**Kick-off: running biped for the locomotion group**

Our research group needs a robot to test its running controllers outdoors. It is a humanoid without head or arms: a torso on a turning waist, and two legs with six driven axes each. We build it ourselves, two a year, and students will repair it.

**What it must do**
- Run untethered at 2.5 m/s on dry outdoor paving, in dust and grit, and climb steps of 300 mm.
- Take 2,000 N on the ball of one foot, 110 mm ahead of the ankle, at every running step.
- Give way when a joint is pushed by hand. The controllers set torque through motor current, and falls are part of the work.
- Stop when someone presses a button on the robot, or by radio from the side of the track. Either must cut the drive power.

**What it must fit**
- Head and arms come later. Until then it carries two of our 10 kg barbell plates at shoulder height, one on each side. They are 340 mm across and 50 mm thick at the hub, with a 28.5 mm bore.
- Our chargers serve lithium packs of 57.6 V nominal, 67.2 V full. The pack travels on board.
- It hangs from our hoist between runs, by one hook. Allow 1,000 N at the hook.

**Limits**
- 75 kg ready to run, with the plates.
- No taller than 1.75 m and no wider than 0.6 m when it stands upright, so that it passes our doors and fits the treadmill.

**Cost**
Material, bought parts and outside work should stay under 60,000 euros a robot. Any special tooling counts in full against the first two robots.

Processes and suppliers are open. Please come back with a layout, the torque budget for each joint, and an honest list of what misses these targets.

# The design

**What one running step asks**

The 2,000 N under one foot sets almost everything. It acts 110 mm ahead of the ankle, so the ankle needs 2,000 × 0.110 = 220 N·m. At the hip it acts sideways: every millimetre between the robot's middle and the hip's centre costs 2 N·m of hip roll. At the knee, 320 N·m lets the force pass 160 mm from the joint.

The step of 300 mm is a slower case. A leg of 383 mm thigh and 408 mm shank, shortened by 300 mm, has its knee 310 mm off the line from hip to ankle. At 75 kg that is 228 N·m, so the same 320 N·m covers it for a short time.

**A gear that passes torque both ways**

For 320 N·m at 10 rad/s I compare three reducers. A strain-wave gear of 100:1 would need only a small motor, but the rotor's inertia felt at the joint grows with the square of the ratio: 25 times that of 20:1 for the same rotor. Pushed by hand, the joint would give way far less easily. One planetary stage of 8:1 feels light but needs a 40 N·m motor. I take a compound planetary of 20:1, with stepped planets between a fixed ring of 132 teeth and an output ring of 120. A 16 N·m motor then gives 320 N·m, and in the hip pitch and knee drives the gears nest inside the rotor, so the housing with its rear plate is 164 mm across and 47 mm long.

Hip pitch and knee use this flat drive. I expect waist and hip yaw to need less, so they get a 122 mm drum with a smaller gear set and a 9 N·m motor behind it, for 180 N·m. Hip roll gets a 130 mm drum with the large gears and a 21 N·m motor. I hold its current to 43 A to spare the teeth: 21 × 43/50 × 20 = 361 N·m.

The suns are hollow, and a sleeve of 18 mm bore, which turns only with the output, carries power and data through waist and hips. No cable loop hangs outside to catch in a fall. At the knee the bundle runs through the hollow pivot pin. The ankle drives need no passage and less torque, so they can use a small solid sun and one 8:1 stage: 22 × 8 = 176 N·m each.

**Hips close together**

A square pelvis block would need about 90 mm of width for the waist's stops. With 135 mm from the block's face to the hip's centre, the hips would stand 180 mm off the middle and ask 360 N·m, all that the roll drive has. So I slope the pitch axes 18 degrees down and outward. The pelvis becomes a wedge, wide under the waist and narrow below, and the hips come in to 169 × cos 18° = 161 mm. That asks 322 N·m. The price is that the thigh swings on a cone, which roll and yaw must correct.

Pitch, roll and yaw meet in one point. The roll output is backed by a needle bearing at the front of the hip, so the knuckle is held at both ends.

**Keeping the legs light at the bottom**

A knee drive on the knee axis is simplest, but it swings 383 mm from the hip. I put it 241 mm down, where its mass counts (241/383)² = 40 per cent as much. Two 50 mm cranks and a link form a parallelogram, so the ratio stays 1:1. The link pulls 320/0.05 = 6.4 kN in mid-range and about 15 kN at the ends of the 130 degrees. The driving crank is therefore a fork with a second bearing on its free side.

At the ankle, one drive per axis would put a motor in the foot and leave each axis with 176 N·m, short of 220. Instead two drives sit one above the other in the shank, and rods run to both sides of the heel. Both work together in pitch and against each other in roll. I estimate at least 265 N·m in pitch over the range, still to be tested. The long rod sees 6.9 kN at the worst corner of its range and 8.5 kN on the stops. At 10 mm in soft 303 stainless it would bear an estimated 7.3 kN, and the M8 ends that both rods share would see 8,500/36.6 = 232 MPa, about that steel's yield. So both are turned from quenched and tempered 42CrMo4, and the long one is 11 mm thick: it buckles at about π² × 210,000 × 719/290² = 17,700 N, twice what it sees. The foot itself holds no motor, just a steel cross, a yoke, a plate with its cover, and a rubber sole.

**Made two at a time**

Cast legs or moulded covers would put their tooling on two robots. So the frame of pelvis and legs is milled from 7075 billet and plate, and housings and hubs are turned from the same alloy. That asks for pockets with tool-sized corners and bores reached from few sides. Each thigh plate serves as the outer plate of one leg and the inner plate of the other, which saves two programs. Covers, chest frames and bumpers are printed in nylon powder, where curved skins of 2 mm cost no tool. The chest and back are laser-cut sheet, bent.

Suns and planets are hobbed from 16MnCr5, case-hardened and ground. Ring gears are shaped from pre-hardened 42CrMo4 with stock cutters, and the large ones are induction-hardened. Broaching is quicker, but five ring types would mean five broaches, all charged to two robots.

Crossed-roller bearings, needle bearings, rod ends, wound stators and magnet rings are bought. The outputs that carry a leg or the torso on one bearing get a 70 × 100 × 13 mm size; the others have 70 × 86 × 8 mm.

**Torso, power and stopping**

The torso is a box of 8 mm 6061 plates, pocketed to 1.5 mm between the screws. A shelf across it holds the battery pack behind and the electronics in front. A 28 mm tube passes through both sides for the barbell plates. The stop button and the radio contact sit in series and feed the coil of one contactor, which cuts the drives. Each motor has its driver board on its own rear plate, which also takes the heat.

Each drive is built and tested on the bench. Then waist and pitch drives go onto the pelvis, followed by hips, thighs, shanks and feet, and last the torso, covers and ballast. A worn sole comes off with its plate by five screws. Hard stops 2 to 3 degrees beyond each range, or right at its end for the folded knee, guard the cables, and each axis finds its zero on them while the robot hangs.

**Check against the brief**

- Mass, 75 kg: missed. The weight comes to 850 N, or 87 kg. I keep the torque, since the 2,000 N step needs it. Can you accept the 12 kg, and about half a kilogram more for the changes below?
- Height: met, 861 + 52 + 661 = 1,574 mm of 1,750 to the top of the lifting loops; the plates end 1 mm lower.
- Width: met, about 520 mm of 600 over the thigh covers.
- 2,000 N step: to be tested. Hip roll has 360 N·m against 322, before gear losses, which must come out under 38 N·m. On one leg it needs 850 × 0.161 = 137 N·m against 140 continuous. The legs' fatigue over many such steps has still to be calculated.
- 2.5 m/s: to be tested. The top joint speeds need a full pack and a weakened field, so the stride's speeds must be checked against an empty pack's 48 V.
- 300 mm step: the reach is there, since thigh and knee at 90 degrees lift the foot 383 mm. At the real weight the knee needs 850 × 0.31 = 264 N·m of its 320. Climbing is to be tested.
- Giving way by hand, and grit: to be tested. The output bearings are sealed, but the needle bearings of hips, knees and ankles are not, and the covers have vents. Those bearings need seals, and the vents a fine mesh.
- Barbell plates: met. Their 28.5 mm bores slide on the 28 mm tube, which stands out 116 mm beyond each flange for 50 mm of plate and a 12 mm collar.
- Pack: met, 16 × 3.6 = 57.6 V nominal and 16 × 4.2 = 67.2 V full.
- Stop: missed. Both ways open the same contactor, and a welded contact would defeat them. There are no brakes, so the robot then folds up. A second contactor must sit in series with the first, both checked for welding at each start. At a stop the drivers must short the motor windings, in pulses that keep each current within its limit, so that the legs fold slowly; they live on the bus that the stop cuts, so each needs a small store for its own circuits that outlasts the fold. Still to be worked out are a place for the second contactor and its thick leads, the power board's circuit that drives both and finds a weld, and the size of the stores. How slowly the legs fold is to be tested, and the robot can still topple.
- Hoist, 1,000 N: to be tested. A 10 mm loop would see about 20 N·m at its crown, roughly 200 MPa, which is near the yield of soft 304. So both loops are bent from 16 mm rod: 20,000/402 = 50 MPa. Their feet are turned down to M10, and a nut under the roof draws each against its shoulder. There I estimate 6 N·m, or 6,000/53 = 113 MPa in the thread's core, a little over half the yield. The roof, milled to 1.5 mm beside the feet, isn't calculated yet. Each loop needs a proof load before use.
- Cost: not costed. Milling from stock, printed covers, shared plates, repeated drives and stock cutters for the ring gears serve it. The robot must be costed before parts are ordered.
- Torque budget: incomplete. Hip pitch has 320 N·m, waist and hip yaw 180 each, but what running asks of them and of ankle roll is still to be worked out.

Other weak spots are mine too. The ankle motors work hardest and will be cut back by their thermistors if held above their rated 58 N·m. A running step briefly asks 155 at the crank, so their heating over a run must be calculated. On two stops at once the long push rod passes the lower driver's cap by only about 0.7 mm, and for that the cap's face is cut down there from 2 mm to 1 mm. Whether the print's tolerance fits in that gap must be worked out. The gear stresses are hand calculations, to be redone to ISO 6336. The drives' pilots have 0.04 mm of play, so each must be gauged on the machine. The legs can hit each other within their ranges, and the controller must keep them apart.

**Not yet fit to run**

The second contactor, the shorted windings with their stores, and the seals and mesh against grit are not in the model that follows. They hold up its release.

design.py (build123d, millimetres) builds the pieces and their assembly, and ends with product, the parts list, where each made piece names the folder of its shop programs. Its other words: bodies: what moves as one, the first standing still; joins: how the copies of a body hold; joints: a tree, each at 0 in the pose drawn; stops: copies that meet at the end of a range; loops: pins that close a linkage; couples: gears, screws, belts and cables; order: each copy with the way it comes from, and how far; show: about six seconds of the product at work; yearly: how many are made in a year; spec: the ratings, loads, sizes and flows of such a product; drives: what moves each axis; balances: it walks, flies, swims or balances; harnesses: wires and cables with their ends, holds and runs, cut to length. Part 1 of 5:

FILE: design.py
"""Running biped: a box torso with two barbell plates, on two legs of six axes and a waist."""

from collections import defaultdict, namedtuple
from functools import cache
from math import acos, atan2, cos, degrees, dist, hypot, pi, radians, sin, tan

from build123d import *


# ---- Skeleton. In each link X points forward, Y left and Z up. ----
CANT = 18  # the hip pitch axes slope down and outward
HIP_REACH = 169  # from the middle of the pelvis along a pitch axis to the hip's centre
THIGH, SHANK, ANKLE_HEIGHT = 383, 408, 70

# ---- Pose and ranges. Positive: forward, outward, toes out, bent, toes down, sole out. ----
Leg = namedtuple("Leg", "hip_pitch hip_roll hip_yaw knee ankle_pitch ankle_roll")
HEADING, LEAN, BANK, PELVIS_HEIGHT, WAIST_ANGLE = -79, 10, -24, 855.3, 10
POSE = {"left": Leg(19, 28, 18, 71, 6, 0), "right": Leg(22, -16, -7, 96, 24, 0)}
RANGE = Leg((-35, 110), (-20, 40), (-40, 40), (0, 130), (-35, 45), (-20, 20))  # the controller's limits
WAIST_RANGE = (-45, 45)
OVERRUN = 3  # from a limit to the hard stop that guards the cables, and on which the axis learns which turn its rotor is in

# ---- Fits, threads and bought rings (bore, outside, width) ----
LEAD = 0.4  # lead-in chamfer
SLIP, PRESS, BEARING_PRESS = 0.04, 0.04, 0.01  # off and onto the shaft
BOND = 0.02  # room for retaining compound round a thin bearing
SWELL = 0.02  # a rotor's journal grows by this as the sun is pressed in under it
CLOSE_IN = 0.025  # a planet pinion's bore closes by this where its wheel is pressed on, and is ground that much wider there
NIP = 0.03  # an output bearing's seats are cut this much shorter than its measured width, so that both rings are clamped
TIGHT, FREE = -0.02, 0.05  # reamers for an m6 dowel that is pressed in, or slides in
PIN_PRESS = 0.03  # the grip of a dowel or bush is drawn on it instead of taken off its hole
PITCH = {3: 0.5, 4: 0.7, 5: 0.8, 6: 1, 8: 1.25, 10: 1.5}
CLEAR = {3: 3.4, 4: 4.5, 5: 5.5, 6: 6.6}
COUNTERBORE = {3: 6.5, 4: 8, 5: 9.5, 6: 11}
TAPPING_PILOT = 2.3
Ring = namedtuple("Ring", "bore outside width")
CROSS_ROLLER = Ring(70, 86, 8)  # RA7008, at the ankle cranks and where a second bearing shares the load
HIP_ROLLER = Ring(70, 100, 13)  # RB7013, where a leg or the torso hangs on one ring: 27.7 kN static, against 12.3 kN at the peaks of pitch and roll
B6705, B6706, B6801, B686 = Ring(25, 32, 4), Ring(30, 37, 4), Ring(12, 21, 5), Ring(6, 13, 5)
# Full-complement cups, for swinging under load: 11.1, 20.2 and 23.6 kN static, against 3.4 (ankle roll), 6.6 (ankle pitch) and 10 kN (knee) in a running step
HN1010, HN1612, YT2510 = Ring(10, 14, 10), Ring(16, 22, 12), Ring(25, 33, 10)
STUB_SEAT = YT2510.outside - 0.015  # drawn cups sit tighter in light alloy
TWIN_NEEDLES, ANKLE_NEEDLES = Ring(8, 12, 22), Ring(8, 12, 18)
LINK_BUSH, THRUST_WASHER, LOCK_WASHER = Ring(12, 14, 15), Ring(26, 44, 1.5), Ring(4.3, 7, 0.5)
ANKLE_WASHER, PITCH_WASHER = Ring(10.2, 20, 1.5), Ring(16.2, 30, 1.5)
KNEE_PLAY, CROSS_PLAY = 0.4, 0.3  # end play over each pair of thrust washers
LEVER_PIN, LEVER_PIN_SEAT = (LINK_BUSH.bore - 0.02, 40), LINK_BUSH.bore - 0.06  # the pin is f7, as its bush asks, and is pressed into both cheeks
STOP_PIN, STOP_PIN_OUT, STOP_GROOVE, CASE_PIN = (6, 16), 7, 7, (4, 16)  # hardened dowels: the stops of waist and yaw, in pairs, and those that take a housing's torque

# ---- Drives. Z is the axis, z = 0 the housing's front face
BACKLASH = 0.04
SUN_TEETH, WHEEL_TEETH, PINION_TEETH, FIXED_TEETH, OUTPUT_TEETH, PLANETS = 44, 44, 32, 132, 120, 4
ANKLE_MODULE, ANKLE_SUN_TEETH, ANKLE_PLANET_TEETH, ANKLE_RING_TEETH, ANKLE_PLANETS = 0.6, 18, 54, 126, 3  # 1210 MPa on the sun's flanks in a running step
ANKLE_PLANET_PCD = ANKLE_MODULE * (ANKLE_SUN_TEETH + ANKLE_PLANET_TEETH)
CARRIER_RATIO = 1 / (1 - FIXED_TEETH * PINION_TEETH / (WHEEL_TEETH * OUTPUT_TEETH))  # 5
RATIO = CARRIER_RATIO * (1 + FIXED_TEETH / SUN_TEETH)  # 20
ANKLE_RATIO = 1 + ANKLE_RING_TEETH / ANKLE_SUN_TEETH  # 8

# front, step and back of the planets; reach of their timing holes; outside of the carrier, and of its plate's skirt
Gear = namedtuple("Gear", "name module front step back timing carrier skirt")
SMALL_GEAR = Gear("", 0.6, -13, -25, -35, 10.2, 68, 86)  # waist and hip yaw
LARGE_GEAR = Gear("large ", 0.8, -14, -26, -36, 14, 85, 112)  # hip pitch, hip roll and knee: 495 MPa at the roots and 830 MPa on the flanks at 321 N m

# outside, rear face; stator outside, bore, front and back of its stack; magnet ring's bore; rotor bearing; radius of the leads; output bearing; 3K gear
Size = namedtuple("Size", "name outside rear stator bore front back magnets bearing leads roller gear")
LARGE = Size("Large", 164, -47, 148, 126, -18, -36, 118, B6706, 68, CROSS_ROLLER, LARGE_GEAR)
DRUM = Size("Drum", 122, -62, 107, 73, -40, -56, 64, B6706, 49, HIP_ROLLER, SMALL_GEAR)
ROLL = Size("Roll", 130, -77, 118, 88, -41, -71, 79, B6706, 52, CROSS_ROLLER, LARGE_GEAR)
ANKLE = Size("Ankle", 131, -38.5, 119, 97, -8, -33, 90, B6801, 53, CROSS_ROLLER, None)
HIP_PITCH = LARGE._replace(roller=HIP_ROLLER)
ROLL_STRETCH, ROLL_NECK, ROLL_NECK_END = DRUM.rear - ROLL.rear, 124, -38
ROTOR_WEB, BELL_SETBACK = 1.8, 2.5
END_TURNS, AIR_GAP, COILS = 3, 0.5, 24
RIBS, FLUTE_WIDTH = 16, 12
LID, LID_WEB, LID_SPIGOT = 3.5, 2, 1.5  # the rear plate
POST_D, POST_HEIGHT, POST_PCD = 7, 5, 82
DRIVER_D, DRIVER_BORE, BOARD = 90, 18, 1.6
DRIVER_SCREWS, CAP_SCREWS = (30, 150, 270), (0, 180)
CAP_POST_D, CAP_POST_FOOT, CAP_GRIP = 9.6, 7.4, 2.4  # a cap's post narrows under the screw's head, to its foot on the board
DRUM_REAR_SCREWS = (-45, -22.5, 22.5, 45, 135, 157.5, 202.5, 225)
DRUM_FRONT_PCD, ROLL_FRONT_PCD, ANKLE_FRONT_PCD, ANKLE_WALL = 111, 106, 125, 3.5
DRUM_JOINT, DRUM_SPIGOT, RETAINER, PITCH_CAP, PITCH_SCREW_SEAT = -8, 104, 10, 11, 5.8

FACE, ROLLER_BACK = 2, -6  # the output's face, and the back of its bearing
ROLLER_SHOULDER, HIP_ROLLER_FRONT = ROLLER_BACK + NIP, ROLLER_BACK + HIP_ROLLER.width
INNER_LAND, OUTER_LAND = 75, 81  # shoulders that each touch one ring of that bearing
PILOT_D, PILOT_HEIGHT, OUTPUT_PCD, OUTPUT_SCREWS, DOWEL_ANGLE = 36, 3, 54, 6, 30
SLEEVE_D, SLEEVE_BORE, CABLE_HOLE = 20, DRIVER_BORE, 24  # an XT60 plug passes
GEAR_ROOM, FLANGE_FRONT, FLANGE_BACK, OUTPUT_RING_D, OUTPUT_RING_PCD = 93, -8, -11.5, 88, 82
FIXED_FRONT, FIXED_FLANGE, FIXED_D, FIXED_PCD = -25.5, -29.5, 105, 99
RING_PIN, RING_PIN_TIGHT, RING_PIN_FREE = (3, 8), 2.98, 3.05  # they carry the torque of ring gears and cages, 1.1 kN each or less at the peak
LARGE_RING_D, DOGS, DOG_WIDTH, DOG_FRONT, DOG_BACK = 105.4, 12, 10, -10, -13.5  # the large output ring drives its flange by dogs, with 50 MPa at the peak
DOG_PLAY = 0.08  # off each dog; retaining compound fills it
RING_SEAT, RING_FOOT, RING_FOOT_D, RING_FOOT_BORE, LARGE_FIXED_D, RING_SCREW_SUNK = -9.5, 7.4, 117, 107.8, 113.2, 3.2  # the large fixed ring stands on the front wall
PLANET_JOURNAL, END_PLAY, SUN_COLLAR = 16, 0.1, 0.4
TIMING_HOLE = 1.5  # pins through the carrier plate set the stepped planets while they go into mesh
WHEEL_HOLES, ANKLE_PLANET_HOLES = (23.5, 4.5), (21, 5.5)  # circle and size of eight holes that lighten a planet
SUN_SEAT, SUN_BORE, SUN_END = 24, 21, -49
ANKLE_FRONT, ANKLE_BACK, ANKLE_RING_D, ANKLE_SUN_SEAT, ANKLE_KNURL, PILOT_BEARING_Z = -9, -27, 82, 8, 5, -8.6
# outside, face under the planets, top of the posts, circle of the pins, planets, their size; the plate's thickness, bore and skirt
Cage = namedtuple("Cage", "outside floor top pins count wheel plate bore skirt")
CAGE_PLATE, CAGE_PIN_HOLE, CAGE_LIP, PLANET_ROOM, SKIRT, SKIRT_STEP = 4, 8.05, 1, 0.6, 1, 0.2
POST_SCREW, POST_DOWEL = -6, 8  # degrees from the middle of a post
CAGES = {gear: Cage(gear.carrier, gear.front + END_PLAY, gear.back - END_PLAY, gear.module * (SUN_TEETH + WHEEL_TEETH), PLANETS, gear.module * (WHEEL_TEETH + 2),
                    CAGE_PLATE, B6706.outside + BOND, gear.skirt) for gear in (SMALL_GEAR, LARGE_GEAR)}
ANKLE_CAGE = Cage(64, ANKLE_FRONT + END_PLAY, ANKLE_BACK - END_PLAY, ANKLE_PLANET_PCD, ANKLE_PLANETS, ANKLE_MODULE * (ANKLE_PLANET_TEETH + 2), 3.5, 15, 81)
PLANET_PIN, ANKLE_PIN_SEAT = (8, 30), 8.4
ANKLE_OUTPUT_CLOCK = 30  # the output's screws pass between the posts and the planets' pins

# ---- Pelvis and hips ----
PELVIS_SEAT, PELVIS_TOP, PELVIS_CEILING, WAIST_Z = 34, 72, 53, 85
PELVIS_MIDDLE = -PELVIS_SEAT * sin(radians(CANT))
PELVIS_VENTS = ((8, 36), (-14, 30), (-36, 20))  # height, length
PORT_ANGLE, PORT_D, PORT_SEAT = 36, 20, 80
BUMPER_R, BUMPER_ARC, BUMPER_SCREWS, BUMPER_SEAT = 94, 100, ((-12, 0), (12, 0)), -94.5
BRACKET_BACK, BRACKET_FRONT, BRACKET_HALF = -76, -61, 48  # along the pitch axis from the hip's centre
ROLL_X, ROLL_PLATE, CHEEK_X, CHEEK, CHEEK_R = -52, 8, 44, 11, 52
ROLL_SCREW_ANGLES = (22.5, 37.5, 52.5)  # from the upright, between the holes of the fixed ring
CHEEK_SCREWS, CHEEK_PINS = ([((BRACKET_BACK + BRACKET_FRONT) / 2, z) for z in row] for row in ((-30, -10, 10, 30), (-41, 41)))
CHEEK_PIN, CHEEK_PIN_HOLE = (6, 16), 9  # the pitch torque shears each with 4.6 kN
HIP_CAP_PCD, HIP_CAP_SCREWS, HIP_BADGE_D = 97, (-80, 0, 80), 78
YAW_Z, KNUCKLE_HALF, KNUCKLE_R, KNUCKLE_WALL, KNUCKLE_REAR_WALL, KNUCKLE_FLOOR, KNUCKLE_BOTTOM = -73, 43, 38, 10.5, 8, -46, -60
KNUCKLE_WELL = 10  # round the heads of the yaw screws
# The stops of hip pitch and roll are cut from the solid and meet face to face, with 75 and 120 MPa at the drives' peaks
FINGER_HALF, FINGER_THICKNESS, PITCH_LUG_R, PITCH_LUG_LENGTH, PITCH_LUG_HEIGHT = 8, 9, 74.5, 24, 7
PITCH_RETAINER_R = LARGE.outside / 2 + 2
ROLL_LUG_R, ROLL_LUG, ROLL_TRACK = 35.5, (16, 15, 8), 19
STUB_BORE, STUB_SHOULDER, STUB_GRIP, STUB_FLANGE, STUB_FLANGE_D, STUB_PCD = 19, 28, 9, 3, 46, 37
WALL = 2  # of printed covers

# ---- Thigh, from the hip's centre ----
THIGH_TOP, PLATE_IN, PLATE_OUT, KNEE_DRIVE_Y = -153, 22, 37, 28
KNEE_DRIVE, THIGH_R, KNEE_R = (12, -241), 86, 28
KNEE_CRANK, LEVER_ANGLE, KNEE_SLOT = 50, 60, 8  # at 320 N m the link pulls with 6.4 kN in mid-range, 15 kN at the ends
CRANK_BRIDGE, SUPPORT_D, SUPPORT_FLANGE, SUPPORT_PCD = 20, 110, 4, 96
KNEE_STOP, KNEE_STOP_PIN, KNEE_BUFFER = (1.8, 52.5 - THIGH), (12, 58), Ring(11.7, 16, 42)  # stretched onto its pin; the shank meets it straight and folded
KNEE_GAP = 1  # between a thigh plate and the shank or crank
FORK_SCREWS, FORK_DOWEL, FORK_DOWEL_SEAT, FORK_SPACER_R = ((1, -293), (-4, -315)), (-1.5, -304), 5.01, 8  # a block ties the thigh plates together above the knee
THRUST_RECESS = THRUST_WASHER.width + KNEE_PLAY / 2 - KNEE_GAP
LINK_LENGTH = dist(KNEE_DRIVE, (0, -THIGH))
HEAD_SCREWS, BRIDGE_SCREW = ((-52, -161), (-52, -174), (61, -167)), (73, -196)
HEAD_PIN, HEAD_PINS, HEAD_LUG_R = (5, 12), ((-52, -183), (54, -166)), 6  # hardened dowels in lug and bridge take the shear of each thigh plate
HEAD_SEAT = -147.5  # under the heads of the screws into the yaw drum
COVER_SCREWS = ((-60, -187), (40, -335), (-17, -338))
COVER_BOSS_D, COVER_NOTCH_ANGLE = 10, 170  # the first screw's well is open to the rear, square to the cover's rim
BRIDGE_SLOTS = ((-11, -158.5, 14), (11, -158.5, 14), (0, -175, 36), (0, -187.5, 36))  # y, z, length
CROWN_TOP, CROWN_STEP, CROWN_HALF = -145, 39, 100
OUTER_CROWN, OUTER_DROP, OUTER_EDGE = (80, 94, 99, 99, 92, 74, 56, 43), 20, 12  # height of the cover at each step down the thigh
INNER_CROWN, INNER_DROP, INNER_EDGE = (57, 60, 61, 60, 57, 53, 49, 45), 14, 14

# ---- Shank, from the knee; foot, from the ankle ----
SHANK_HALF, ANKLE_DRIVE_Y, UPPER_DRIVE, LOWER_DRIVE, DRIVE_WALL_R = PLATE_IN - KNEE_GAP, 17, (19, -109), (14, -242), 68
SHIN_CENTRE, SHIN_R = (-354, -170), 446
UPPER_CLOCK, WINDOW_ANGLE, WINDOW_REACH, WINDOW_D = 4, 61, 79, 20  # cable windows beside the upper drive
CAP_NOSE_R, CAP_CRANK_GAP = 11, 1.5  # the lower ankle cap's nose covers a window, clear of the upper crank's tip
SLOT_MOUNT, SLOT_MOUNT_ANGLE = (31, -17), 35  # the tie that holds the bus below the knee
FORK_HALF, FORK_DEPTH, KNEE_SLOT_DEPTH, FORK_R = 15, 33.5, 41, 16
ANKLE_PAD, ANKLE_PAD_X = (25, 12.5, 3), 27  # in the fork's roof; the yoke's nose lands on it with the toes up
# With the toes down, a hump on the heel, round the roll axis, meets a spur of the shank. In roll, the cross's keel meets the yoke's jaws
HUMP_R, HUMP_HALF, SPUR_HALF = 30, 14, 4
KEEL, JAW_IN, JAW_OUT, JAW_TOP, JAW_FOOT, JAW_HALF = 36, 17.6, 27.6, -25, -50.5, 14
GUARD = ((10, 47, 62, 18), (-38, 66, 86, 26), (-86, 79, 97, 28), (-134, 86, 103, 28), (-182, 87, 104, 28),
         (-230, 83, 100, 28), (-278, 74, 91, 27), (-326, 59, 78, 26), (-368, 42, 62, 24))  # z, back, front, half width
GUARD_SCREWS = (14, 0, -19)  # degrees round the shin's curve
GUARD_LIP_TOP = -12  # the lips that wrap the shank start where they have a full wall
ANKLE_CRANK, CRANK_BALL_Y, HEEL, HEEL_R, HEEL_FOOT = 56, 55, (-52, 54, 15), 10, 28  # on any two stops the cranks are 20 degrees short of dead centre; a running step asks 155 N m
LONG_ROD, SHORT_ROD, LONG_ROD_D, ROD_D = 290, 158, 11, 10  # lengths between the balls' centres; the long rod buckles at 17.7 kN, against 8.5 kN on the stops
BALL_D, BALL_BORE, BALL_NECK, BALL_WIDTH, ROD_END_LENGTH, ROD_END_FLOOR, ROD_TIP, ROD_THREAD = 22, 10, 13, 16, 36, 18, 22, 24
STUD_COLLAR, STUD_FLATS, STUD_FOOT, STUD_TIP, RUN_OUT = 5, 17, 15, 5.5, 2.5  # 290 MPa in the journal at the drive's peak
BALL_STAND = BALL_WIDTH / 2 + STUD_COLLAR
SOLE, FOOT_PLATE, FOOT_BACK, FOOT_FRONT, FOOT_HALF = 6, 5, -68, 180, 53
FOOT_TOP = SOLE + FOOT_PLATE - ANKLE_HEIGHT
EAR_IN, EAR_OUT, EAR_R = 24.5, 34.5, 12
CROSS_WEB = 1.1  # between the cross's bores; the roll pins end 0.4 short of it
YOKE_SCREWS = ((-48, -20), (-48, 20), (0, 0), (27, 0), (44, 0))
FOOT_COVER_SCREWS = ((-10, -36), (-10, 36), (140, -36), (140, 36))

# ---- Torso, from the middle of the pelvis ----
FRAME, TORSO_HALF, TORSO_BACK, ROOF_Z = 8, 120, -138, 560
FLOOR_NECK = 14  # the floor's ring round the waist driver
FLOOR_Z, INSIDE_HALF = WAIST_Z - DRUM.rear + FLOOR_NECK, TORSO_HALF - FRAME
BELLY, CREASE, NECK = (90, 242), (100, 428), (85, 568)  # the chest's profile
PANEL, CHEST_FLAT, BEVEL, BEVEL_WIDTH, SIDE_SETBACK, CHEST_DEPTH = 1.5, 85, 35, 42, 27, 44
# screws of each chest panel: (across, from the crease) on its face, and from the crease on its bevels
Chest = namedtuple("Chest", "end face bevels")
LOWER_CHEST = Chest(BELLY, [(y, 9) for y in (-75, -25, 25, 75)] + [(y, 179) for y in (-50, 0, 50)], (25, 75, 125, 175))
UPPER_CHEST = Chest(NECK, [(y, s) for y in (-50, 50) for s in (65, 115, 133)] + [(0, 133)], (25, 115))
BEVEL_SCREW, CHEST_SIDE_SCREWS, BEND_R = 20, (45, 100), 2
MITRE_GAP, MITRE_ANGLE = 0.2, 5  # where the two halves of the chest meet
EDGE_SCREWS = (-120, -65, -10, 30)  # along floor and roof
BACK_SCREWS, BACK_LIP, BACK_SHEET = (-102, 0, 102), 12, 1
BELLY_SCREWS = ((50, 174), (50, 190))
SIDE_WINDOW, SIDE_SLOT, SIDE_POCKET = (-65, 290), (-119, 206), 6.5
BAR, BAR_D, BAR_WALL, BAR_LENGTH, BAR_FLANGE, BAR_FLANGE_PCD = (-8, 490), 28, 1.5, 500, 14, 60
WEIGHT_D, WEIGHT, WEIGHT_HUB_D, WEIGHT_HUB, COLLAR = 340, 38, 130, 6, 12
LOOP_XS, LOOP_HALF, LOOP_HEIGHT, LOOP_R, LOOP_D, LOOP_FOOT = (-64, -104), 66, 85, 48, 16, (10, 16)  # 50 MPa at the crown with 1,000 N
HANDLE_X, HANDLE_HALF, HANDLE_HEIGHT, HANDLE_FEET = 48, 66, 42, (-56, 56)
STOP_BUTTON, POWER_SWITCH, BUTTON_DEPTH = (5, 0), (5, 42), 38
CHARGE_SOCKET, CHARGE_PITCH, CHARGE_BODY = (-124, 30), 25, (16, 9, 13)
PAD_SPOTS = [(x, y) for x in (46, -126) for y in (-92, 92)]
SHELF_X, SHELF, SHELF_BOTTOM, SHELF_TOP, SHELF_SCREWS = -34, 6, 185, 472, (200, 340, 420)
SHELF_WINDOWS = ((35, 426, 110, 62), (-39, 250, 78, 70), (58, 240, 42, 56), (61, 328, 36, 92), (0, 322, 52, 52), (7, 371, 56, 30), (-72, 442, 36, 44), (-60, 309, 34, 32))
BATTERY, BATTERY_STOP, BATTERY_Z, STRAP_YS, STRAP_WIDTH, STRAP_FOOT = (156, 156, 72), 15, 290, (-48, 48), 25, 21
FOAM, BATTERY_PAD, LINER = 5, 3.5, (30, 60)  # foam as cut, and as the pack squeezes it
BAY_HALF, BATTERY_STOP_ZS = BATTERY[1] / 2 + BATTERY_PAD, (-50, 26)  # the bay takes a pack that is 2 mm over or under
# middle on the shelf (y, z), width, height, thickness, pitch of the screws across and up
Unit = namedtuple("Unit", "at width height thickness across up")
POWER_BOARD = Unit((-45, 250), 120, 90, BOARD, 112, 82)
BRIDGE_BOARD = Unit((65, 240), 76, 64, BOARD, 68, 56)
COMPUTER = Unit((35, 412), 117, 112, 37, 129, 80)
CONVERTER = Unit((0, 325), 58, 40, 14, 70, 26)
CONTACTOR = Unit((-72, 442), 40, 44, 48, 52, 26)
RECEIVER = Unit((-42, 0), 44, 56, 20, 30, 68)  # of the radio stop, on the roof
SPACER, IMU_AT, IMU_PITCH, BATTERY_HOLE, INLET_PITCH, INLET_HEIGHT = 8, (35, -80), 30, (-86, 396), 32, 14

# ---- Boards and wiring
SOCKET_X, SOCKET_Y, CAN_X, PHASE_Y, PHASE_PITCH, PHASE_HOLE = 21, -29, 8, 33, 6, 2.1  # on the driver
SENSOR_PADS, SENSOR_HOLE = ((-10, 32.3), (10, 32.3)), 0.8  # for the leads of the winding's thermistor
GAP_PAD, GAP, HEAT_LAND, HEAT_LAND_PITCH = (20, 20, 1.5), 1.2, (19, 6.5), 12.5  # the transistors' heat goes through a soft pad into two lands of the rear plate
TIE_Y, TIE_HOLE, TIE_MOUNT, BUNDLE, CLAMP, CLAMP_X, CLAMP_SLIT = 19, 3, 4, 5.8, 2.5, 4.3, 2.8
BRANCH_XS, BUS_XS = (-18, 4, 26), (-1, -13, -25)  # sockets of waist, right leg and left leg on the power and bridge boards
MAIN_FUSE, LEG_FUSES, FUSE_PITCH, FUSE_NUT = (-2, 17), [(x + 4, -9.8) for x in BRANCH_XS[1:]], 30, 6.9  # MIDI fuses, ISO 8820-5 SF 30
WAIST_FUSE, CHARGE_FUSE, CONTACTOR_PADS = (BRANCH_XS[0] + 3.55, -14.4), (-53, 24.5), ((10.5, 28), (24.5, 28))
POWER_HOLES = {4.4: CONTACTOR_PADS, 2.4: [WAIST_FUSE, CHARGE_FUSE],  # the contactor's wires, the blade holders' pegs, and the MIDI fuses' nuts
               FUSE_NUT: [spot for end in (-FUSE_PITCH / 2, FUSE_PITCH / 2) for spot in [(MAIN_FUSE[0] + end, MAIN_FUSE[1]), *[(x, y + end) for x, y in LEG_FUSES]]]}
BRIDGE_HOLES = {3.25: [(9.35, 20.85), (20.8, 20.85)]}  # pegs of the RJ45 socket
STUDS, PORTS_Z = ((-9, 0), (9, 0)), 372
WALL_MOUNTS = {"left": {"EtherCAT": (20, 370, 0)},  # x, z and turn of the tie mounts on the torso's sides
               "right": {"USB upper": (20, 408, 0), "USB lower": (20, 290, 0), "charge lower": (-4, 302, 0), "charge middle": (-10, 410, 0), "charge upper": (-75, 500, 90)}}

DOWN, UP = (Align.CENTER, Align.CENTER, Align.MAX), (Align.CENTER, Align.CENTER, Align.MIN)
CUT, CENTRE = Mode.SUBTRACT, [(0, 0)]


# ======== Planes, patterns and features ========

def side(y, facing=-1):
    """The plane at y; facing -Y, its coordinates are (x, z)."""
    return Plane((0, y, 0), (1, 0, 0), (0, facing, 0))


def front(x, facing=1):
    """The plane at x; facing +X, its coordinates are (y, z)."""
    return Plane((x, 0, 0), (0, facing, 0), (facing, 0, 0))


def level(z, facing=1):
    """The plane at z; facing +Z, its coordinates are (x, y)."""
    return Plane((0, 0, z), (1, 0, 0), (0, 0, facing))


def flipped(spots):
    """The same spots on a side or level plane that faces the other way."""
    return [(u, -v) for u, v in spots]


def frame(origin, z, y):
    return Plane(origin, Vector(y).cross(Vector(z)), z).location


def polar(radius, angle, about=(0, 0)):
    return about[0] + radius * cos(radians(angle)), about[1] + radius * sin(radians(angle))


def on_circle(pcd, angles, about=(0, 0)):
    return [polar(pcd / 2, angle, about) for angle in angles]


def bolt_circle(pcd, count, start=0, about=(0, 0)):
    return on_circle(pcd, [start + 360 * k / count for k in range(count)], about)


def corners(across, up, about=(0, 0)):
    return [(about[0] + i * across / 2, about[1] + j * up / 2) for i in (-1, 1) for j in (-1, 1)]


def belt(*circles):
    """The face inside a belt laid anticlockwise round circles (x, y, r): r = 0 is a corner, r < 0 a hollow."""
    spans = []
    for (x0, y0, r0), (x1, y1, r1) in zip(circles, circles[1:] + circles[:1]):
        normal = degrees(atan2(y1 - y0, x1 - x0) - acos((r0 - r1) / hypot(x1 - x0, y1 - y0)))
        spans.append((polar(r0, normal, (x0, y0)), polar(r1, normal, (x1, y1)), normal))
    with BuildSketch(mode=Mode.PRIVATE) as sketch:
        with BuildLine():
            for (x, y, r), before, after in zip(circles, spans[-1:] + spans, spans):
                if r:
                    wrap = (after[2] - before[2]) % 360 - 360 * (r < 0)
                    ThreePointArc(before[1], polar(r, before[2] + wrap / 2, (x, y)), after[0])
                Line(after[0], after[1])
        make_face()
    return sketch.sketch


def section_points(profile):
    """(radius, z) round a profile of (diameter, z) or (diameter, z, chamfer)."""
    plain, points = [Vector(p[0] / 2, p[1]) for p in profile], []
    for k, corner in enumerate(plain):
        if len(profile[k]) == 3:
            points += [corner + (plain[n % len(plain)] - corner).normalized() * profile[k][2] for n in (k - 1, k + 1)]
        else:
            points.append(corner)
    return [(p.X, p.Y) for p in points]


def half_section(profile):
    with BuildSketch(Plane.XZ, mode=Mode.PRIVATE) as sketch:
        with BuildLine():
            Polyline(section_points(profile), close=True)
        make_face()
    return sketch.sketch


def tube(bore, outside, top, bottom, lead=LEAD):
    return [(bore, top, lead), (outside, top, lead), (outside, bottom, lead), (bore, bottom, lead)]


def bored(plane, spots, steps):
    """Stepped holes (diameter, depth) into the face that lies in the plane."""
    with BuildPart(mode=Mode.PRIVATE) as cutter:
        revolve(half_section([(0, -steps[0][1]), *[(d, -depth) for d, depth in steps], (0, -steps[-1][1])][:len(steps) + 1 + bool(steps[-1][0])]), Axis.Z)
    with Locations(plane), Locations(*spots):
        add(cutter.part, mode=CUT)


def relieved(*corners):
    """Rounds the inside corners (diameter, z) of a turned piece that is quenched."""
    rings = edges().filter_by(GeomType.CIRCLE)
    fillet([ring for ring in rings if any(dist(corner, (2 * ring.radius, ring.arc_center.Z)) < 0.001 for corner in corners)], 0.5)


def drilled(plane, spots, d, depth):
    bored(plane, spots, [(d, 0), (d, depth)])


def seat(plane, spots, d, depth, *below):
    """A fitting bore with its lead-in, and the steps that follow below it."""
    bored(plane, spots, [(d + 2 * LEAD, 0), (d, LEAD), (d, depth), *below])


def tapped(plane, spots, d, depth):
    """Blind threads; the tap drill goes three pitches further."""
    core, floor = d - PITCH[d], depth + 3 * PITCH[d]
    bored(plane, spots, [(d, 0), (d, depth), (core, depth), (core, floor), (0, floor + core / 2 * tan(radians(20)))])


def countersunk(plane, spots, d, depth):
    """For ISO 10642 screws."""
    bored(plane, spots, [(2.24 * d, 0), (CLEAR[d], (2.24 * d - CLEAR[d]) / 2), (CLEAR[d], depth)])


def counterbored(plane, spots, d, sunk, depth):
    """For ISO 4762 screws."""
    head = COUNTERBORE[d]
    bored(plane, spots, [(head, 0), (head, sunk), (CLEAR[d], sunk), (CLEAR[d], depth)])


def teeth(module, count, internal=False):
    """Involute outline, 20 degrees, with a tooth on +X; internal: the room inside a ring gear."""
    pitch, base = module * count / 2, module * count / 2 * cos(radians(20))
    low, high = (pitch - module, pitch + 1.25 * module) if internal else (pitch - 1.25 * module, pitch + module)
    thickness = pi * module / 2 + (BACKLASH if internal else -BACKLASH)

    def flank(r, tooth, hand):
        pressure = acos(min(base / r, 1))
        half = thickness / (2 * pitch) + tan(radians(20)) - radians(20) - tan(pressure) + pressure + 0.1 * module / r * (r < base)
        return polar(r, 360 * tooth / count + hand * degrees(half))

    with BuildSketch(mode=Mode.PRIVATE) as sketch:
        with BuildLine():
            edges = []
            for k in range(count):
                edges += [Edge.make_three_point_arc(*[flank(r, k, hand) for r in (low, pitch, high)]) for hand in (-1, 1)]
                edges += [Edge.make_line(flank(high, k, -1), flank(high, k, 1)), Edge.make_line(flank(low, k, 1), flank(low, k + 1, -1))]
            add(edges)
        make_face()
    return sketch.sketch


def cut_teeth(module, count, top, bottom, internal=False):
    with BuildSketch(level(top), mode=Mode.PRIVATE) as gaps:
        if not internal:
            Circle(module * (count / 2 + 2))
        add(teeth(module, count, internal), mode=Mode.ADD if internal else CUT)
    extrude(gaps.sketch, top - bottom, dir=(0, 0, -1), mode=CUT)


def tip_d(module, count):
    """A gear's blank, turned just under the full tip circle."""
    return module * (count + 2) - 0.04


def output_socket(plane, depth, sunk=0, hollow=True):
    """Where a link sits on a drive's output: pilot, dowel, six screws and the cable's way. The plane faces the drive."""
    way = [(CABLE_HOLE, PILOT_HEIGHT + 0.5), (CABLE_HOLE, depth)] if hollow else []
    seat(plane, CENTRE, PILOT_D, PILOT_HEIGHT + 0.5, *way)
    drilled(plane, on_circle(OUTPUT_PCD, [-DOWEL_ANGLE]), 5.05, depth)
    if sunk:
        counterbored(Plane(plane.location * level(-depth, -1).location), bolt_circle(OUTPUT_PCD, OUTPUT_SCREWS), 6, sunk, depth)
    else:
        drilled(plane, bolt_circle(OUTPUT_PCD, OUTPUT_SCREWS), CLEAR[6], depth)


def output_boss(plane, height, roller):
    """Stands on a link and meets a drive's output; its shoulder clamps the bearing's inner ring."""
    sunk = ROLLER_BACK + roller.width - FACE
    spigot = [(roller.bore - SLIP, 0, LEAD), (roller.bore - SLIP, -sunk)] if sunk else []
    boss = revolved([(0, 0), *spigot, (INNER_LAND, -sunk), (INNER_LAND, -height), (0, -height)])
    with Locations(plane):
        add(boss)


def reamed(plane, spots, d, depth):
    """Blind holes for dowels that go in this deep."""
    bored(plane, spots, [(d, 0), (d, depth + 0.5), (0, depth + 0.5 + d / 2 * tan(radians(20)))])


def overrun(limits):
    return limits[0] - OVERRUN, limits[1] + OVERRUN


def swing(limits):
    """Half the angle between a joint's hard stops."""
    return (limits[1] - limits[0]) / 2 + OVERRUN


def stop_grooves(plane, radius, middles, limits, depth):
    """Arcs in which stop pins run."""
    half = swing(limits) - degrees((STOP_GROOVE - STOP_PIN[0]) / 2 / radius)
    with BuildSketch(plane, mode=Mode.PRIVATE) as sketch:
        for middle in middles:
            SlotArc(Edge.make_three_point_arc(*[polar(radius, middle + a) for a in (-half, 0, half)]), STOP_GROOVE)
    extrude(sketch.sketch, depth, dir=-plane.z_dir, mode=CUT)


def bearing_socket(plane, spot, depth):
    """Where a plate is piloted on a drive's output bearing, and clamps its outer ring."""
    seat(plane, [spot], CROSS_ROLLER.outside + SLIP, FACE, (OUTER_LAND, FACE), (OUTER_LAND, depth))


# ======== Drives: housings and motors ========

def rib_pcd(size):
    return min((size.outside + size.stator) / 2, size.outside - 7.4)


def lid_screws(size):
    return on_circle(rib_pcd(size), (0, 112.5, 247.5) if size in (DRUM, ROLL) else (45, 135, 225, 315))


def flutes(size, depth, arc):
    """Cooling flutes between the ribs that carry the screws."""
    radius = size.outside / 2 - depth + FLUTE_WIDTH / 2
    with BuildSketch(mode=Mode.PRIVATE) as sketch:
        with PolarLocations(0, RIBS, 180 / RIBS):
            SlotArc(Edge.make_three_point_arc(*[polar(radius, a) for a in (-arc / 2, 0, arc / 2)]), FLUTE_WIDTH)
    return sketch.sketch


def housing_wall(size, face=0):
    return [(size.stator, size.front), (size.stator, size.rear + LID, LEAD), (size.outside, size.rear + LID), (size.outside, face)]


def roller_seat(roller, land):
    return [(roller.outside - BEARING_PRESS, 0, LEAD), (roller.outside - BEARING_PRESS, ROLLER_SHOULDER), (land, ROLLER_SHOULDER)]


def large_room(wall):
    """The fixed ring's seat, and round it the stator's room behind a front wall of this thickness."""
    lip = RING_FOOT_D + 4.5
    return [*RING_ROOM, (RING_FOOT_D, RING_SEAT - 2, LEAD), (lip, RING_SEAT - 2), (lip, -wall), (LARGE.stator - 2, -wall), (LARGE.stator - 2, LARGE.front), *housing_wall(LARGE)]


RING_ROOM = [(GEAR_ROOM, RING_SEAT), (RING_FOOT_D, RING_SEAT)]
GEAR_CASE = [*roller_seat(CROSS_ROLLER, OUTER_LAND), (OUTER_LAND, FLANGE_FRONT + 0.5), (GEAR_ROOM, FLANGE_FRONT + 0.5)]
LARGE_HOUSING = [*GEAR_CASE, *large_room(3.5)]
PITCH_HOUSING = [*roller_seat(HIP_ROLLER, GEAR_ROOM), *large_room(4.5)]
DRUM_HOUSING = [(DRUM_SPIGOT - SLIP, DRUM_JOINT), (DRUM_SPIGOT - SLIP, ROLLER_SHOULDER, LEAD), (GEAR_ROOM, ROLLER_SHOULDER), (GEAR_ROOM, FIXED_FRONT, LEAD),
                (FIXED_D + 0.6, FIXED_FRONT), (FIXED_D + 0.6, DRUM.front), *housing_wall(DRUM, DRUM_JOINT)]
ROLL_HOUSING = [*GEAR_CASE, *RING_ROOM, (RING_FOOT_D, ROLL.front), *housing_wall(ROLL, ROLL_NECK_END - 3), (ROLL_NECK, ROLL_NECK_END), (ROLL_NECK, 0)]
ANKLE_HOUSING = [*roller_seat(CROSS_ROLLER, OUTER_LAND), (OUTER_LAND, -7), (78, -7), (78, ANKLE_FRONT), (ANKLE_RING_D, ANKLE_FRONT), (ANKLE_RING_D, ANKLE_BACK, LEAD),
                 (ANKLE_RING_D + 4, ANKLE_BACK), (ANKLE_RING_D + 4, -10), (ANKLE.magnets - 1, -10), (ANKLE.magnets - 1, ANKLE.front + 0.5), (ANKLE.bore - 2, ANKLE.front + 0.5),
                 (ANKLE.bore - 2, -ANKLE_WALL), (ANKLE.stator - 2, -ANKLE_WALL), (ANKLE.stator - 2, ANKLE.front), *housing_wall(ANKLE)]
LARGE_SCREWS, LARGE_PINS = bolt_circle(rib_pcd(LARGE), 8, 22.5), bolt_circle(rib_pcd(LARGE), 4)
DRUM_SCREWS, DRUM_PINS = [spot for k, spot in enumerate(bolt_circle(DRUM_FRONT_PCD, RIBS)) if k % 4], bolt_circle(rib_pcd(DRUM), 2, 90)
ROLL_SCREWS, ROLL_PINS = on_circle(ROLL_FRONT_PCD, [end + hand * a for end in (90, 270) for hand in (1, -1) for a in ROLL_SCREW_ANGLES]), bolt_circle(ROLL_FRONT_PCD, 2, 22.5)
ANKLE_SCREWS = bolt_circle(ANKLE_FRONT_PCD, 10)
CASE_PIN_IN = 6  # into the housing; it passes the rear plate, and the rest goes into the link
CASE_PIN_OUT = CASE_PIN[1] - CASE_PIN_IN - LID
KNEE_PIN_IN = CASE_PIN[1] - (KNEE_DRIVE_Y - PLATE_IN)  # at the knee the rest goes through the thigh plate


def ring_holes(spots, d):
    """For the small fixed ring's screws or pins; tap, reamer and drift reach them from the front."""
    bored(level(0), spots, [(CLEAR[3], 0), (CLEAR[3], 17), (d, 17), (d, -FIXED_FRONT)])


def ring_foot_holes():
    """The large fixed ring is screwed from the front."""
    counterbored(level(0), FOOT_SCREWS, 3, RING_SCREW_SUNK, -RING_SEAT)
    drilled(level(0), FOOT_PINS, RING_PIN_FREE, -RING_SEAT)


def large_housing(profile, pinned, depth):
    """Four dowels in the face on which it stands take its torque."""
    with BuildPart() as piece:
        revolve(half_section(profile), Axis.Z)
        extrude(flutes(LARGE, 6, 7), -LARGE.rear, dir=(0, 0, -1), mode=CUT)
        drilled(level(0), LARGE_SCREWS, CLEAR[4], -LARGE.rear)
        tapped(level(LARGE.rear + LID, -1), flipped(lid_screws(LARGE)), 3, 6)
        reamed(pinned, LARGE_PINS, CASE_PIN[0] + TIGHT, depth)
        ring_foot_holes()
    return piece.part


def make_large_housing():
    return large_housing(LARGE_HOUSING, level(0), KNEE_PIN_IN)


def make_pitch_housing():
    return large_housing(PITCH_HOUSING, level(LARGE.rear + LID, -1), CASE_PIN_IN)


def drum_flutes(top, bottom):
    extrude(Pos(Z=top) * flutes(DRUM, 4, 3), top - bottom, dir=(0, 0, -1), mode=CUT)


def make_drum_housing():
    rear = level(DRUM.rear + LID, -1)
    with BuildPart() as piece:
        revolve(half_section(DRUM_HOUSING), Axis.Z)
        drum_flutes(0, DRUM.rear)
        tapped(rear, flipped(lid_screws(DRUM)), 3, 6)
        ring_holes(FIXED_SCREWS, 3)
        ring_holes(FIXED_PINS, RING_PIN_TIGHT)
        tapped(level(DRUM_JOINT), DRUM_SCREWS, 4, 12.5)
        tapped(rear, on_circle(rib_pcd(DRUM), DRUM_REAR_SCREWS), 4, 11)
        reamed(rear, DRUM_PINS, CASE_PIN[0] + TIGHT, CASE_PIN_IN)
    return piece.part


def make_roll_housing():
    with BuildPart() as piece:
        revolve(half_section(ROLL_HOUSING), Axis.Z)
        extrude(flutes(ROLL, 4.4, 3), -ROLL.rear, dir=(0, 0, -1), mode=CUT)
        tapped(level(ROLL.rear + LID, -1), flipped(lid_screws(ROLL)), 3, 6)
        drilled(level(0), ROLL_SCREWS, 4, -RING_SEAT)
        reamed(level(0), ROLL_PINS, 5, 6)
        ring_foot_holes()
    return piece.part


def make_ankle_housing():
    """It lies close in its pocket, in heat-conducting paste, so that the shank cools the stator."""
    with BuildPart() as piece:
        revolve(half_section(ANKLE_HOUSING), Axis.Z)
        tapped(level(0), ANKLE_SCREWS, 4, 8.5)
        tapped(level(ANKLE.rear + LID, -1), flipped(lid_screws(ANKLE)), 3, 6)
    return piece.part


def rear_plate_profile(size, posts=0):
    """With posts: the turned blank, which still has their height all over."""
    z, ring = size.rear, size.bearing
    back = [(size.outside, z - posts), (ring.outside - 2, z - posts)] if posts else [(size.outside, z), (ring.outside + 2.5, z), (ring.outside + 2.5, z - 1), (ring.outside - 2, z - 1)]
    return [(ring.outside - 2, z), (ring.outside + BOND, z), (ring.outside + BOND, z + ring.width, LEAD), (ring.outside + 6, z + ring.width), (ring.outside + 6, z + LID_WEB),
            (size.stator - 3, z + LID_WEB), (size.stator - 3, z + LID + LID_SPIGOT), (size.stator - SLIP, z + LID + LID_SPIGOT, LEAD),
            (size.stator - SLIP, z + LID), (size.outside, z + LID), *back]


def rear_plate(size, through=(), pins=(), d=CLEAR[4]):
    posts = on_circle(POST_PCD, DRIVER_SCREWS + CAP_SCREWS)
    with BuildPart() as piece:
        revolve(half_section(rear_plate_profile(size)), Axis.Z)
        with Locations(level(size.rear)), Locations(*posts):
            Cylinder(POST_D / 2, POST_HEIGHT, align=DOWN)
        drilled(level(size.rear + LID_WEB), posts, 3, LID_WEB + POST_HEIGHT)
        with BuildSketch(level(size.rear)), Locations((0, PHASE_Y)), GridLocations(0, HEAT_LAND_PITCH, 1, 2):  # the leads' solder joints lie between the lands
            RectangleRounded(*HEAT_LAND, 1)
        extrude(amount=GAP - POST_HEIGHT)
        with BuildSketch(level(size.rear)):  # way out for the motor's leads
            SlotArc(Edge.make_three_point_arc(*[polar(size.leads - 0.5, a) for a in (82, 90, 98)]), 6)
        extrude(amount=LID_WEB, dir=(0, 0, 1), mode=CUT)
        countersunk(level(size.rear, -1), flipped(lid_screws(size)), 3, LID)
        if through:
            drilled(level(size.rear + LID), through, d, LID)
            drilled(level(size.rear + LID), pins, CASE_PIN[0] + FREE, LID)
    return piece.part


def make_large_rear_plate():
    return rear_plate(LARGE, bolt_circle(rib_pcd(LARGE) + 4, 8, 22.5), LARGE_PINS, 11.4)  # notches for the heads of the long screws


def make_drum_rear_plate():
    return rear_plate(DRUM, on_circle(rib_pcd(DRUM), DRUM_REAR_SCREWS), DRUM_PINS)


def make_roll_rear_plate():
    return rear_plate(ROLL)


def make_ankle_rear_plate():
    return rear_plate(ANKLE)


def rotor_front(size):
    """Where the hub meets the sun's shoulder."""
    return (ANKLE_BACK if size is ANKLE else size.gear.back) - SUN_COLLAR


def rotor_hub_profile(size):
    """A bell for the magnets on a hollow shaft; its bearings slide on and are bonded once the sun is in. The ankle's front bearing is on its sun."""
    width, nose, tail, shoulder = size.bearing.width, rotor_front(size), size.rear - 3, size.bearing.bore + 2
    journal, web, rim = size.bearing.bore - BOND - SWELL, size.rear + width + 0.4, size.front - BELL_SETBACK
    rear_journal = journal + SWELL * (web < SUN_END)
    if size is ANKLE:
        bore, neck = ANKLE_SUN_SEAT, [(shoulder, nose, LEAD)]
        lip = [(size.magnets + 3, size.back - 1.2), (size.magnets - 3, size.back - 1.2), (size.magnets - 3, web)]
    else:
        bore, neck = SUN_SEAT, [(journal, nose, LEAD), (journal, nose - width), (shoulder, nose - width)]
        lip = [(size.magnets + 3, web)]
    return [(bore, tail), (bore, nose, LEAD), *neck, (shoulder, web + ROTOR_WEB), (size.magnets - 3, web + ROTOR_WEB),
            (size.magnets - 3, rim), (size.magnets - SLIP, rim, LEAD), (size.magnets - SLIP, size.back), (size.magnets + 3, size.back),
            *lip, (shoulder, web), (shoulder, size.rear + width), (rear_journal, size.rear + width), (rear_journal, tail, LEAD)]


def revolved(profile):
    with BuildPart() as piece:
        revolve(half_section(profile), Axis.Z)
    return piece.part


def make_large_rotor_hub():
    return revolved(rotor_hub_profile(LARGE))


def make_drum_rotor_hub():
    return revolved(rotor_hub_profile(DRUM))


def make_roll_rotor_hub():
    return revolved(rotor_hub_profile(ROLL))


def make_ankle_rotor_hub():
    return revolved(rotor_hub_profile(ANKLE))


def sleeve_profile(size):
    """Keeps the cables off the spinning sun; its collar lies on the output's pilot."""
    top, end = FACE + PILOT_HEIGHT, size.rear - 4
    return [(SLEEVE_BORE, top + 2, 1), (CABLE_HOLE - 1, top + 2), (CABLE_HOLE - 1, top), (SLEEVE_D + PRESS, top), (SLEEVE_D + PRESS, ROLLER_BACK),
            (SLEEVE_D - 0.2, ROLLER_BACK - 1), (SLEEVE_D - 0.2, end), (SLEEVE_BORE, end, LEAD)]


def make_large_sleeve():
    return revolved(sleeve_profile(LARGE))


def make_drum_sleeve():
    return revolved(sleeve_profile(DRUM))


def make_roll_sleeve():
    return revolved(sleeve_profile(ROLL))


def retainer_profile(mouth, outside, top):
    bore = HIP_ROLLER.outside + BOND
    return [(bore, mouth, LEAD), (bore, HIP_ROLLER_FRONT), (GEAR_ROOM, HIP_ROLLER_FRONT), (GEAR_ROOM, top), (outside, top, 0.8)]


DRUM_RETAINER = [*retainer_profile(ROLLER_BACK + 0.3, DRUM.outside, RETAINER), (DRUM.outside, DRUM_JOINT), (DRUM_SPIGOT, DRUM_JOINT, LEAD), (DRUM_SPIGOT, ROLLER_BACK + 0.3)]


def pitch_retainer_profile(lugs=0):
    """With lugs: the turned blank, whose rim still has their height all round."""
    *inside, rim = retainer_profile(0, 2 * PITCH_RETAINER_R, PITCH_CAP)
    crown = [(2 * PITCH_LUG_R, PITCH_CAP), (2 * PITCH_LUG_R, PITCH_CAP + lugs)] if lugs else []
    return [*inside, *crown, (rim[0], PITCH_CAP + lugs), (rim[0], 0)]


def make_drum_retainer():
    """A cup round the output bearing; two of its four holes take stop pins."""
    with BuildPart() as piece:
        revolve(half_section(DRUM_RETAINER), Axis.Z)
        drum_flutes(RETAINER, DRUM_JOINT)
        countersunk(level(RETAINER), DRUM_SCREWS, 4, RETAINER - DRUM_JOINT)
        reamed(level(RETAINER), bolt_circle(DRUM_FRONT_PCD, 4), STOP_PIN[0] + TIGHT, STOP_PIN[1] - STOP_PIN_OUT)
    return piece.part


def make_pitch_retainer(hand):
    """Of the left (1) or the right (-1) hip. The bracket's finger swings between its two lugs."""
    with BuildPart() as piece:
        revolve(half_section(pitch_retainer_profile()), Axis.Z)
        with BuildSketch(level(PITCH_CAP)):
            for beyond, angle in zip((hand, -hand), overrun(RANGE.hip_pitch)):
                with Locations(Rot(Z=90 - hand * angle) * Pos(PITCH_LUG_R, beyond * (FINGER_HALF + PITCH_LUG_LENGTH / 2))):
                    Rectangle(PITCH_LUG_LENGTH, PITCH_LUG_LENGTH)
            Circle(PITCH_RETAINER_R, mode=Mode.INTERSECT)
            Circle(PITCH_LUG_R, mode=CUT)
        extrude(amount=PITCH_LUG_HEIGHT)
        with BuildSketch(), PolarLocations(0, len(LARGE_SCREWS)):  # pockets between the screws
            SlotArc(Edge.make_three_point_arc(*[polar(66, a) for a in (-8, 0, 8)]), 20)
        extrude(amount=PITCH_CAP - 3, mode=CUT)
        counterbored(level(PITCH_CAP), LARGE_SCREWS, 4, PITCH_CAP - PITCH_SCREW_SEAT, PITCH_CAP)
    return piece.part


def make_driver():
    with BuildPart() as piece:
        Cylinder(DRIVER_D / 2, BOARD, align=UP)
        drilled(level(BOARD), CENTRE, DRIVER_BORE, BOARD)
        drilled(level(BOARD), on_circle(POST_PCD, DRIVER_SCREWS + CAP_SCREWS), 3.2, BOARD)
        drilled(level(BOARD), [(k * PHASE_PITCH, PHASE_Y) for k in (-1, 0, 1)], PHASE_HOLE, BOARD)
        drilled(level(BOARD), SENSOR_PADS, SENSOR_HOLE, BOARD)
        drilled(level(BOARD), [(hand * SOCKET_X + x, TIE_Y) for x in (-4, 4) for hand in (1, -1)], TIE_HOLE, BOARD)
    return piece.part

def cable_clamp(ways):
    """Holds the bundles where they leave the turning sleeve. The wires are laid in through slits, and a dab of silicone keeps it in the driver's bore."""
    with BuildPart() as piece:
        with BuildSketch():
            Circle(DRIVER_BORE / 2 - 0.1)
            Rectangle(2 * CLAMP_X + 2, DRIVER_BORE, mode=Mode.INTERSECT)
        extrude(amount=BOARD)
        with Locations(level(BOARD)):
            Cylinder(DRIVER_BORE / 2 + 2.5, CLAMP, align=UP)
        seat(level(BOARD + CLAMP), ways, BUNDLE - 0.1, BOARD + CLAMP)
        with PolarLocations(ways[-1][0], len(ways)):
            Box(DRIVER_BORE, CLAMP_SLIT, BOARD + CLAMP, align=(Align.MIN, Align.CENTER, Align.MIN), mode=CUT)
    return piece.part


def make_single_clamp():
    return cable_clamp(CENTRE)


def make_twin_clamp():
    return cable_clamp([(-CLAMP_X, 0), (CLAMP_X, 0)])


# ======== The 3K compound planetary, 20:1, in two sizes ========
# Ring gears are cut from pre-hardened bar. The teeth of the large ones, which carry each running step, are then induction-hardened
# The gears run in NLGI 2 molybdenum grease, which is renewed with the rotor out

def ring_bore(module, count):
    return module * (count - 2) + 0.1


def flange_spigot(gear):
    """The back of an output flange, from the carrier's room to the seat of the carrier's bearing."""
    end = CAGES[gear].floor + CAGE_LIP
    shoulder = end + B6705.width
    return [(SMALL_GEAR.carrier + 1, shoulder + 0.3), (B6705.bore + 2, shoulder + 0.3), (B6705.bore + 2, shoulder), (B6705.bore + BEARING_PRESS, shoulder),
            (B6705.bore + BEARING_PRESS, end, LEAD), (SLEEVE_D, end)]


OUTPUT_HUB = [(PILOT_D - SLIP, FACE + PILOT_HEIGHT, LEAD), (PILOT_D - SLIP, FACE), (CROSS_ROLLER.bore + BEARING_PRESS, FACE, LEAD),
              (CROSS_ROLLER.bore + BEARING_PRESS, ROLLER_SHOULDER), (INNER_LAND - 1, ROLLER_SHOULDER)]
FLANGE_HUB = [(SLEEVE_D, FACE + PILOT_HEIGHT, LEAD), *OUTPUT_HUB, (INNER_LAND - 1, FLANGE_FRONT), (GEAR_ROOM - 1.5, FLANGE_FRONT)]
RING_LIP, LARGE_FLANGE_BACK = FLANGE_BACK - 3, FLANGE_FRONT - 1.5
OUTPUT_FLANGE = [*FLANGE_HUB, (GEAR_ROOM - 1.5, RING_LIP), (OUTPUT_RING_D, RING_LIP, LEAD), (OUTPUT_RING_D, FLANGE_BACK), (SMALL_GEAR.carrier + 1, FLANGE_BACK), *flange_spigot(SMALL_GEAR)]
LARGE_OUTPUT_FLANGE = [*FLANGE_HUB, (GEAR_ROOM - 1.5, DOG_FRONT), (LARGE_RING_D, DOG_FRONT), (LARGE_RING_D, DOG_BACK), (LARGE_GEAR.carrier + 1, DOG_BACK),
                       (LARGE_GEAR.carrier + 1, LARGE_FLANGE_BACK), (SMALL_GEAR.carrier + 1, LARGE_FLANGE_BACK), *flange_spigot(LARGE_GEAR)]
OUTPUT_RING_BORE, FIXED_RING_BORE, LARGE_OUTPUT_BORE, LARGE_FIXED_BORE = (ring_bore(gear.module, count) for gear in CAGES for count in (OUTPUT_TEETH, FIXED_TEETH))
DOG_BORE = LARGE_GEAR.module * (OUTPUT_TEETH + 3)  # the shaping cutter passes
OUTPUT_RING = [(OUTPUT_RING_BORE, FLANGE_BACK), (OUTPUT_RING_D - SLIP, FLANGE_BACK, LEAD), (OUTPUT_RING_D - SLIP, SMALL_GEAR.step + 0.5), (OUTPUT_RING_BORE, SMALL_GEAR.step + 0.5)]
LARGE_OUTPUT_RING = [(LARGE_OUTPUT_BORE, DOG_BACK), (DOG_BORE, DOG_BACK), (DOG_BORE, DOG_FRONT), (LARGE_RING_D, DOG_FRONT),
                     (LARGE_RING_D, LARGE_GEAR.step + 0.4), (LARGE_OUTPUT_BORE, LARGE_GEAR.step + 0.4)]
FIXED_RING = [(FIXED_RING_BORE, FIXED_FRONT), (89.5, FIXED_FRONT), (89.5, FIXED_FRONT + 2), (GEAR_ROOM - SLIP, FIXED_FRONT + 2, LEAD), (GEAR_ROOM - SLIP, FIXED_FRONT),
              (FIXED_D, FIXED_FRONT), (FIXED_D, FIXED_FLANGE), (87, FIXED_FLANGE), (87, SMALL_GEAR.back), (FIXED_RING_BORE, SMALL_GEAR.back)]
LARGE_FIXED_RING = [(RING_FOOT_BORE, RING_SEAT), (RING_FOOT_D - SLIP, RING_SEAT, LEAD), (RING_FOOT_D - SLIP, RING_SEAT - RING_FOOT), (LARGE_FIXED_D, RING_SEAT - RING_FOOT, 1),
                    (LARGE_FIXED_D, LARGE_GEAR.back), (LARGE_FIXED_BORE, LARGE_GEAR.back), (LARGE_FIXED_BORE, LARGE_GEAR.step), (RING_FOOT_BORE, LARGE_GEAR.step)]
RING_SCREWS, FIXED_SCREWS = bolt_circle(OUTPUT_RING_PCD, 8), bolt_circle(FIXED_PCD, 8)
RING_PINS, FIXED_PINS = bolt_circle(OUTPUT_RING_PCD, 4, 22.5), bolt_circle(FIXED_PCD, 4, 11)
FOOT_PCD = (RING_FOOT_D + RING_FOOT_BORE) / 2
FOOT_SCREWS, FOOT_PINS = bolt_circle(FOOT_PCD, 8), bolt_circle(FOOT_PCD, 4, 11) + bolt_circle(FOOT_PCD, 4, -11)


def output_holes():
    drilled(level(FACE), bolt_circle(OUTPUT_PCD, OUTPUT_SCREWS), 6, 11)
    drilled(level(FACE), on_circle(OUTPUT_PCD, [DOWEL_ANGLE]), 5, 11)


def make_output_flange():
    with BuildPart() as piece:
        revolve(half_section(OUTPUT_FLANGE), Axis.Z)
        output_holes()
        countersunk(level(FLANGE_FRONT), RING_SCREWS, 3, FLANGE_FRONT - FLANGE_BACK)
        drilled(level(FLANGE_FRONT), RING_PINS, RING_PIN_TIGHT, FLANGE_FRONT - FLANGE_BACK)
    return piece.part


def make_large_output_flange():
    with BuildPart() as piece:
        revolve(half_section(LARGE_OUTPUT_FLANGE), Axis.Z)
        output_holes()
        drilled(level(0), bolt_circle(OUTPUT_PCD - 7, OUTPUT_SCREWS, DOWEL_ANGLE)[1:], 14.5, -DOG_FRONT)  # pockets between the screws
        with BuildSketch(level(DOG_FRONT)), PolarLocations(LARGE_RING_D / 2, DOGS):
            RectangleRounded(12.4, DOG_WIDTH, 2.2)
        extrude(amount=DOG_BACK - DOG_FRONT, mode=CUT)
    return piece.part


def make_output_ring():
    with BuildPart() as piece:
        revolve(half_section(OUTPUT_RING), Axis.Z)
        tapped(level(FLANGE_BACK), RING_SCREWS, 3, 6)
        drilled(level(FLANGE_BACK), RING_PINS, RING_PIN_FREE, FLANGE_BACK - SMALL_GEAR.step)
        cut_teeth(SMALL_GEAR.module, OUTPUT_TEETH, FLANGE_BACK, SMALL_GEAR.step, internal=True)
    return piece.part


def make_large_output_ring():
    """Its dogs slide into the flange's notches, centre it by their flanks, and are bonded there."""
    with BuildPart() as piece:
        revolve(half_section(LARGE_OUTPUT_RING), Axis.Z)
        with BuildSketch(level(DOG_FRONT)):
            Circle(LARGE_RING_D)
            with PolarLocations(LARGE_RING_D / 2, DOGS):
                Rectangle(DOG_WIDTH, DOG_WIDTH - DOG_PLAY, mode=CUT)
        extrude(amount=DOG_BACK - DOG_FRONT, mode=CUT)
        cut_teeth(LARGE_GEAR.module, OUTPUT_TEETH, DOG_BACK, LARGE_GEAR.step, internal=True)
    return piece.part


def make_fixed_ring():
    with BuildPart() as piece:
        revolve(half_section(FIXED_RING), Axis.Z)
        drilled(level(FIXED_FRONT), FIXED_SCREWS, 3.2, FIXED_FRONT - FIXED_FLANGE)
        drilled(level(FIXED_FRONT), FIXED_PINS, RING_PIN_FREE, FIXED_FRONT - FIXED_FLANGE)
        cut_teeth(SMALL_GEAR.module, FIXED_TEETH, FIXED_FRONT, SMALL_GEAR.back, internal=True)
    return piece.part


def make_large_fixed_ring():
    """A sleeve round the output ring, with its teeth at the rear and a thick foot in front."""
    with BuildPart() as piece:
        revolve(half_section(LARGE_FIXED_RING), Axis.Z)
        tapped(level(RING_SEAT), FOOT_SCREWS, 3, 4.5)
        reamed(level(RING_SEAT), FOOT_PINS, RING_PIN_TIGHT, RING_PIN[1] / 2)
        cut_teeth(LARGE_GEAR.module, FIXED_TEETH, LARGE_GEAR.step, LARGE_GEAR.back, internal=True)
    return piece.part


def sun_profile(gear):
    """The large sun is hollowed under its teeth; its collar touches only the inner ring of the rotor's bearing."""
    tip, shoulder = tip_d(gear.module, SUN_TEETH), gear.back - SUN_COLLAR
    shank = [(SUN_SEAT + PRESS, shoulder), (SUN_SEAT + PRESS, SUN_END, LEAD), (SUN_BORE, SUN_END)]
    if gear is SMALL_GEAR:
        return [(SUN_BORE, gear.step), (tip, gear.step), (tip, shoulder), *shank]
    hollow, collar = SUN_BORE + 6, B6706.bore + 1.5
    return [(SUN_BORE, gear.back + 2), (hollow, gear.back + 2), (hollow, gear.step), (tip, gear.step), (tip, gear.back), (collar, gear.back), (collar, shoulder), *shank]


def make_sun(gear):
    with BuildPart() as piece:
        revolve(half_section(sun_profile(gear)), Axis.Z)
        if gear is LARGE_GEAR:
            relieved(sun_profile(gear)[1])
        cut_teeth(gear.module, SUN_TEETH, gear.step, gear.back - SUN_COLLAR)
    return piece.part
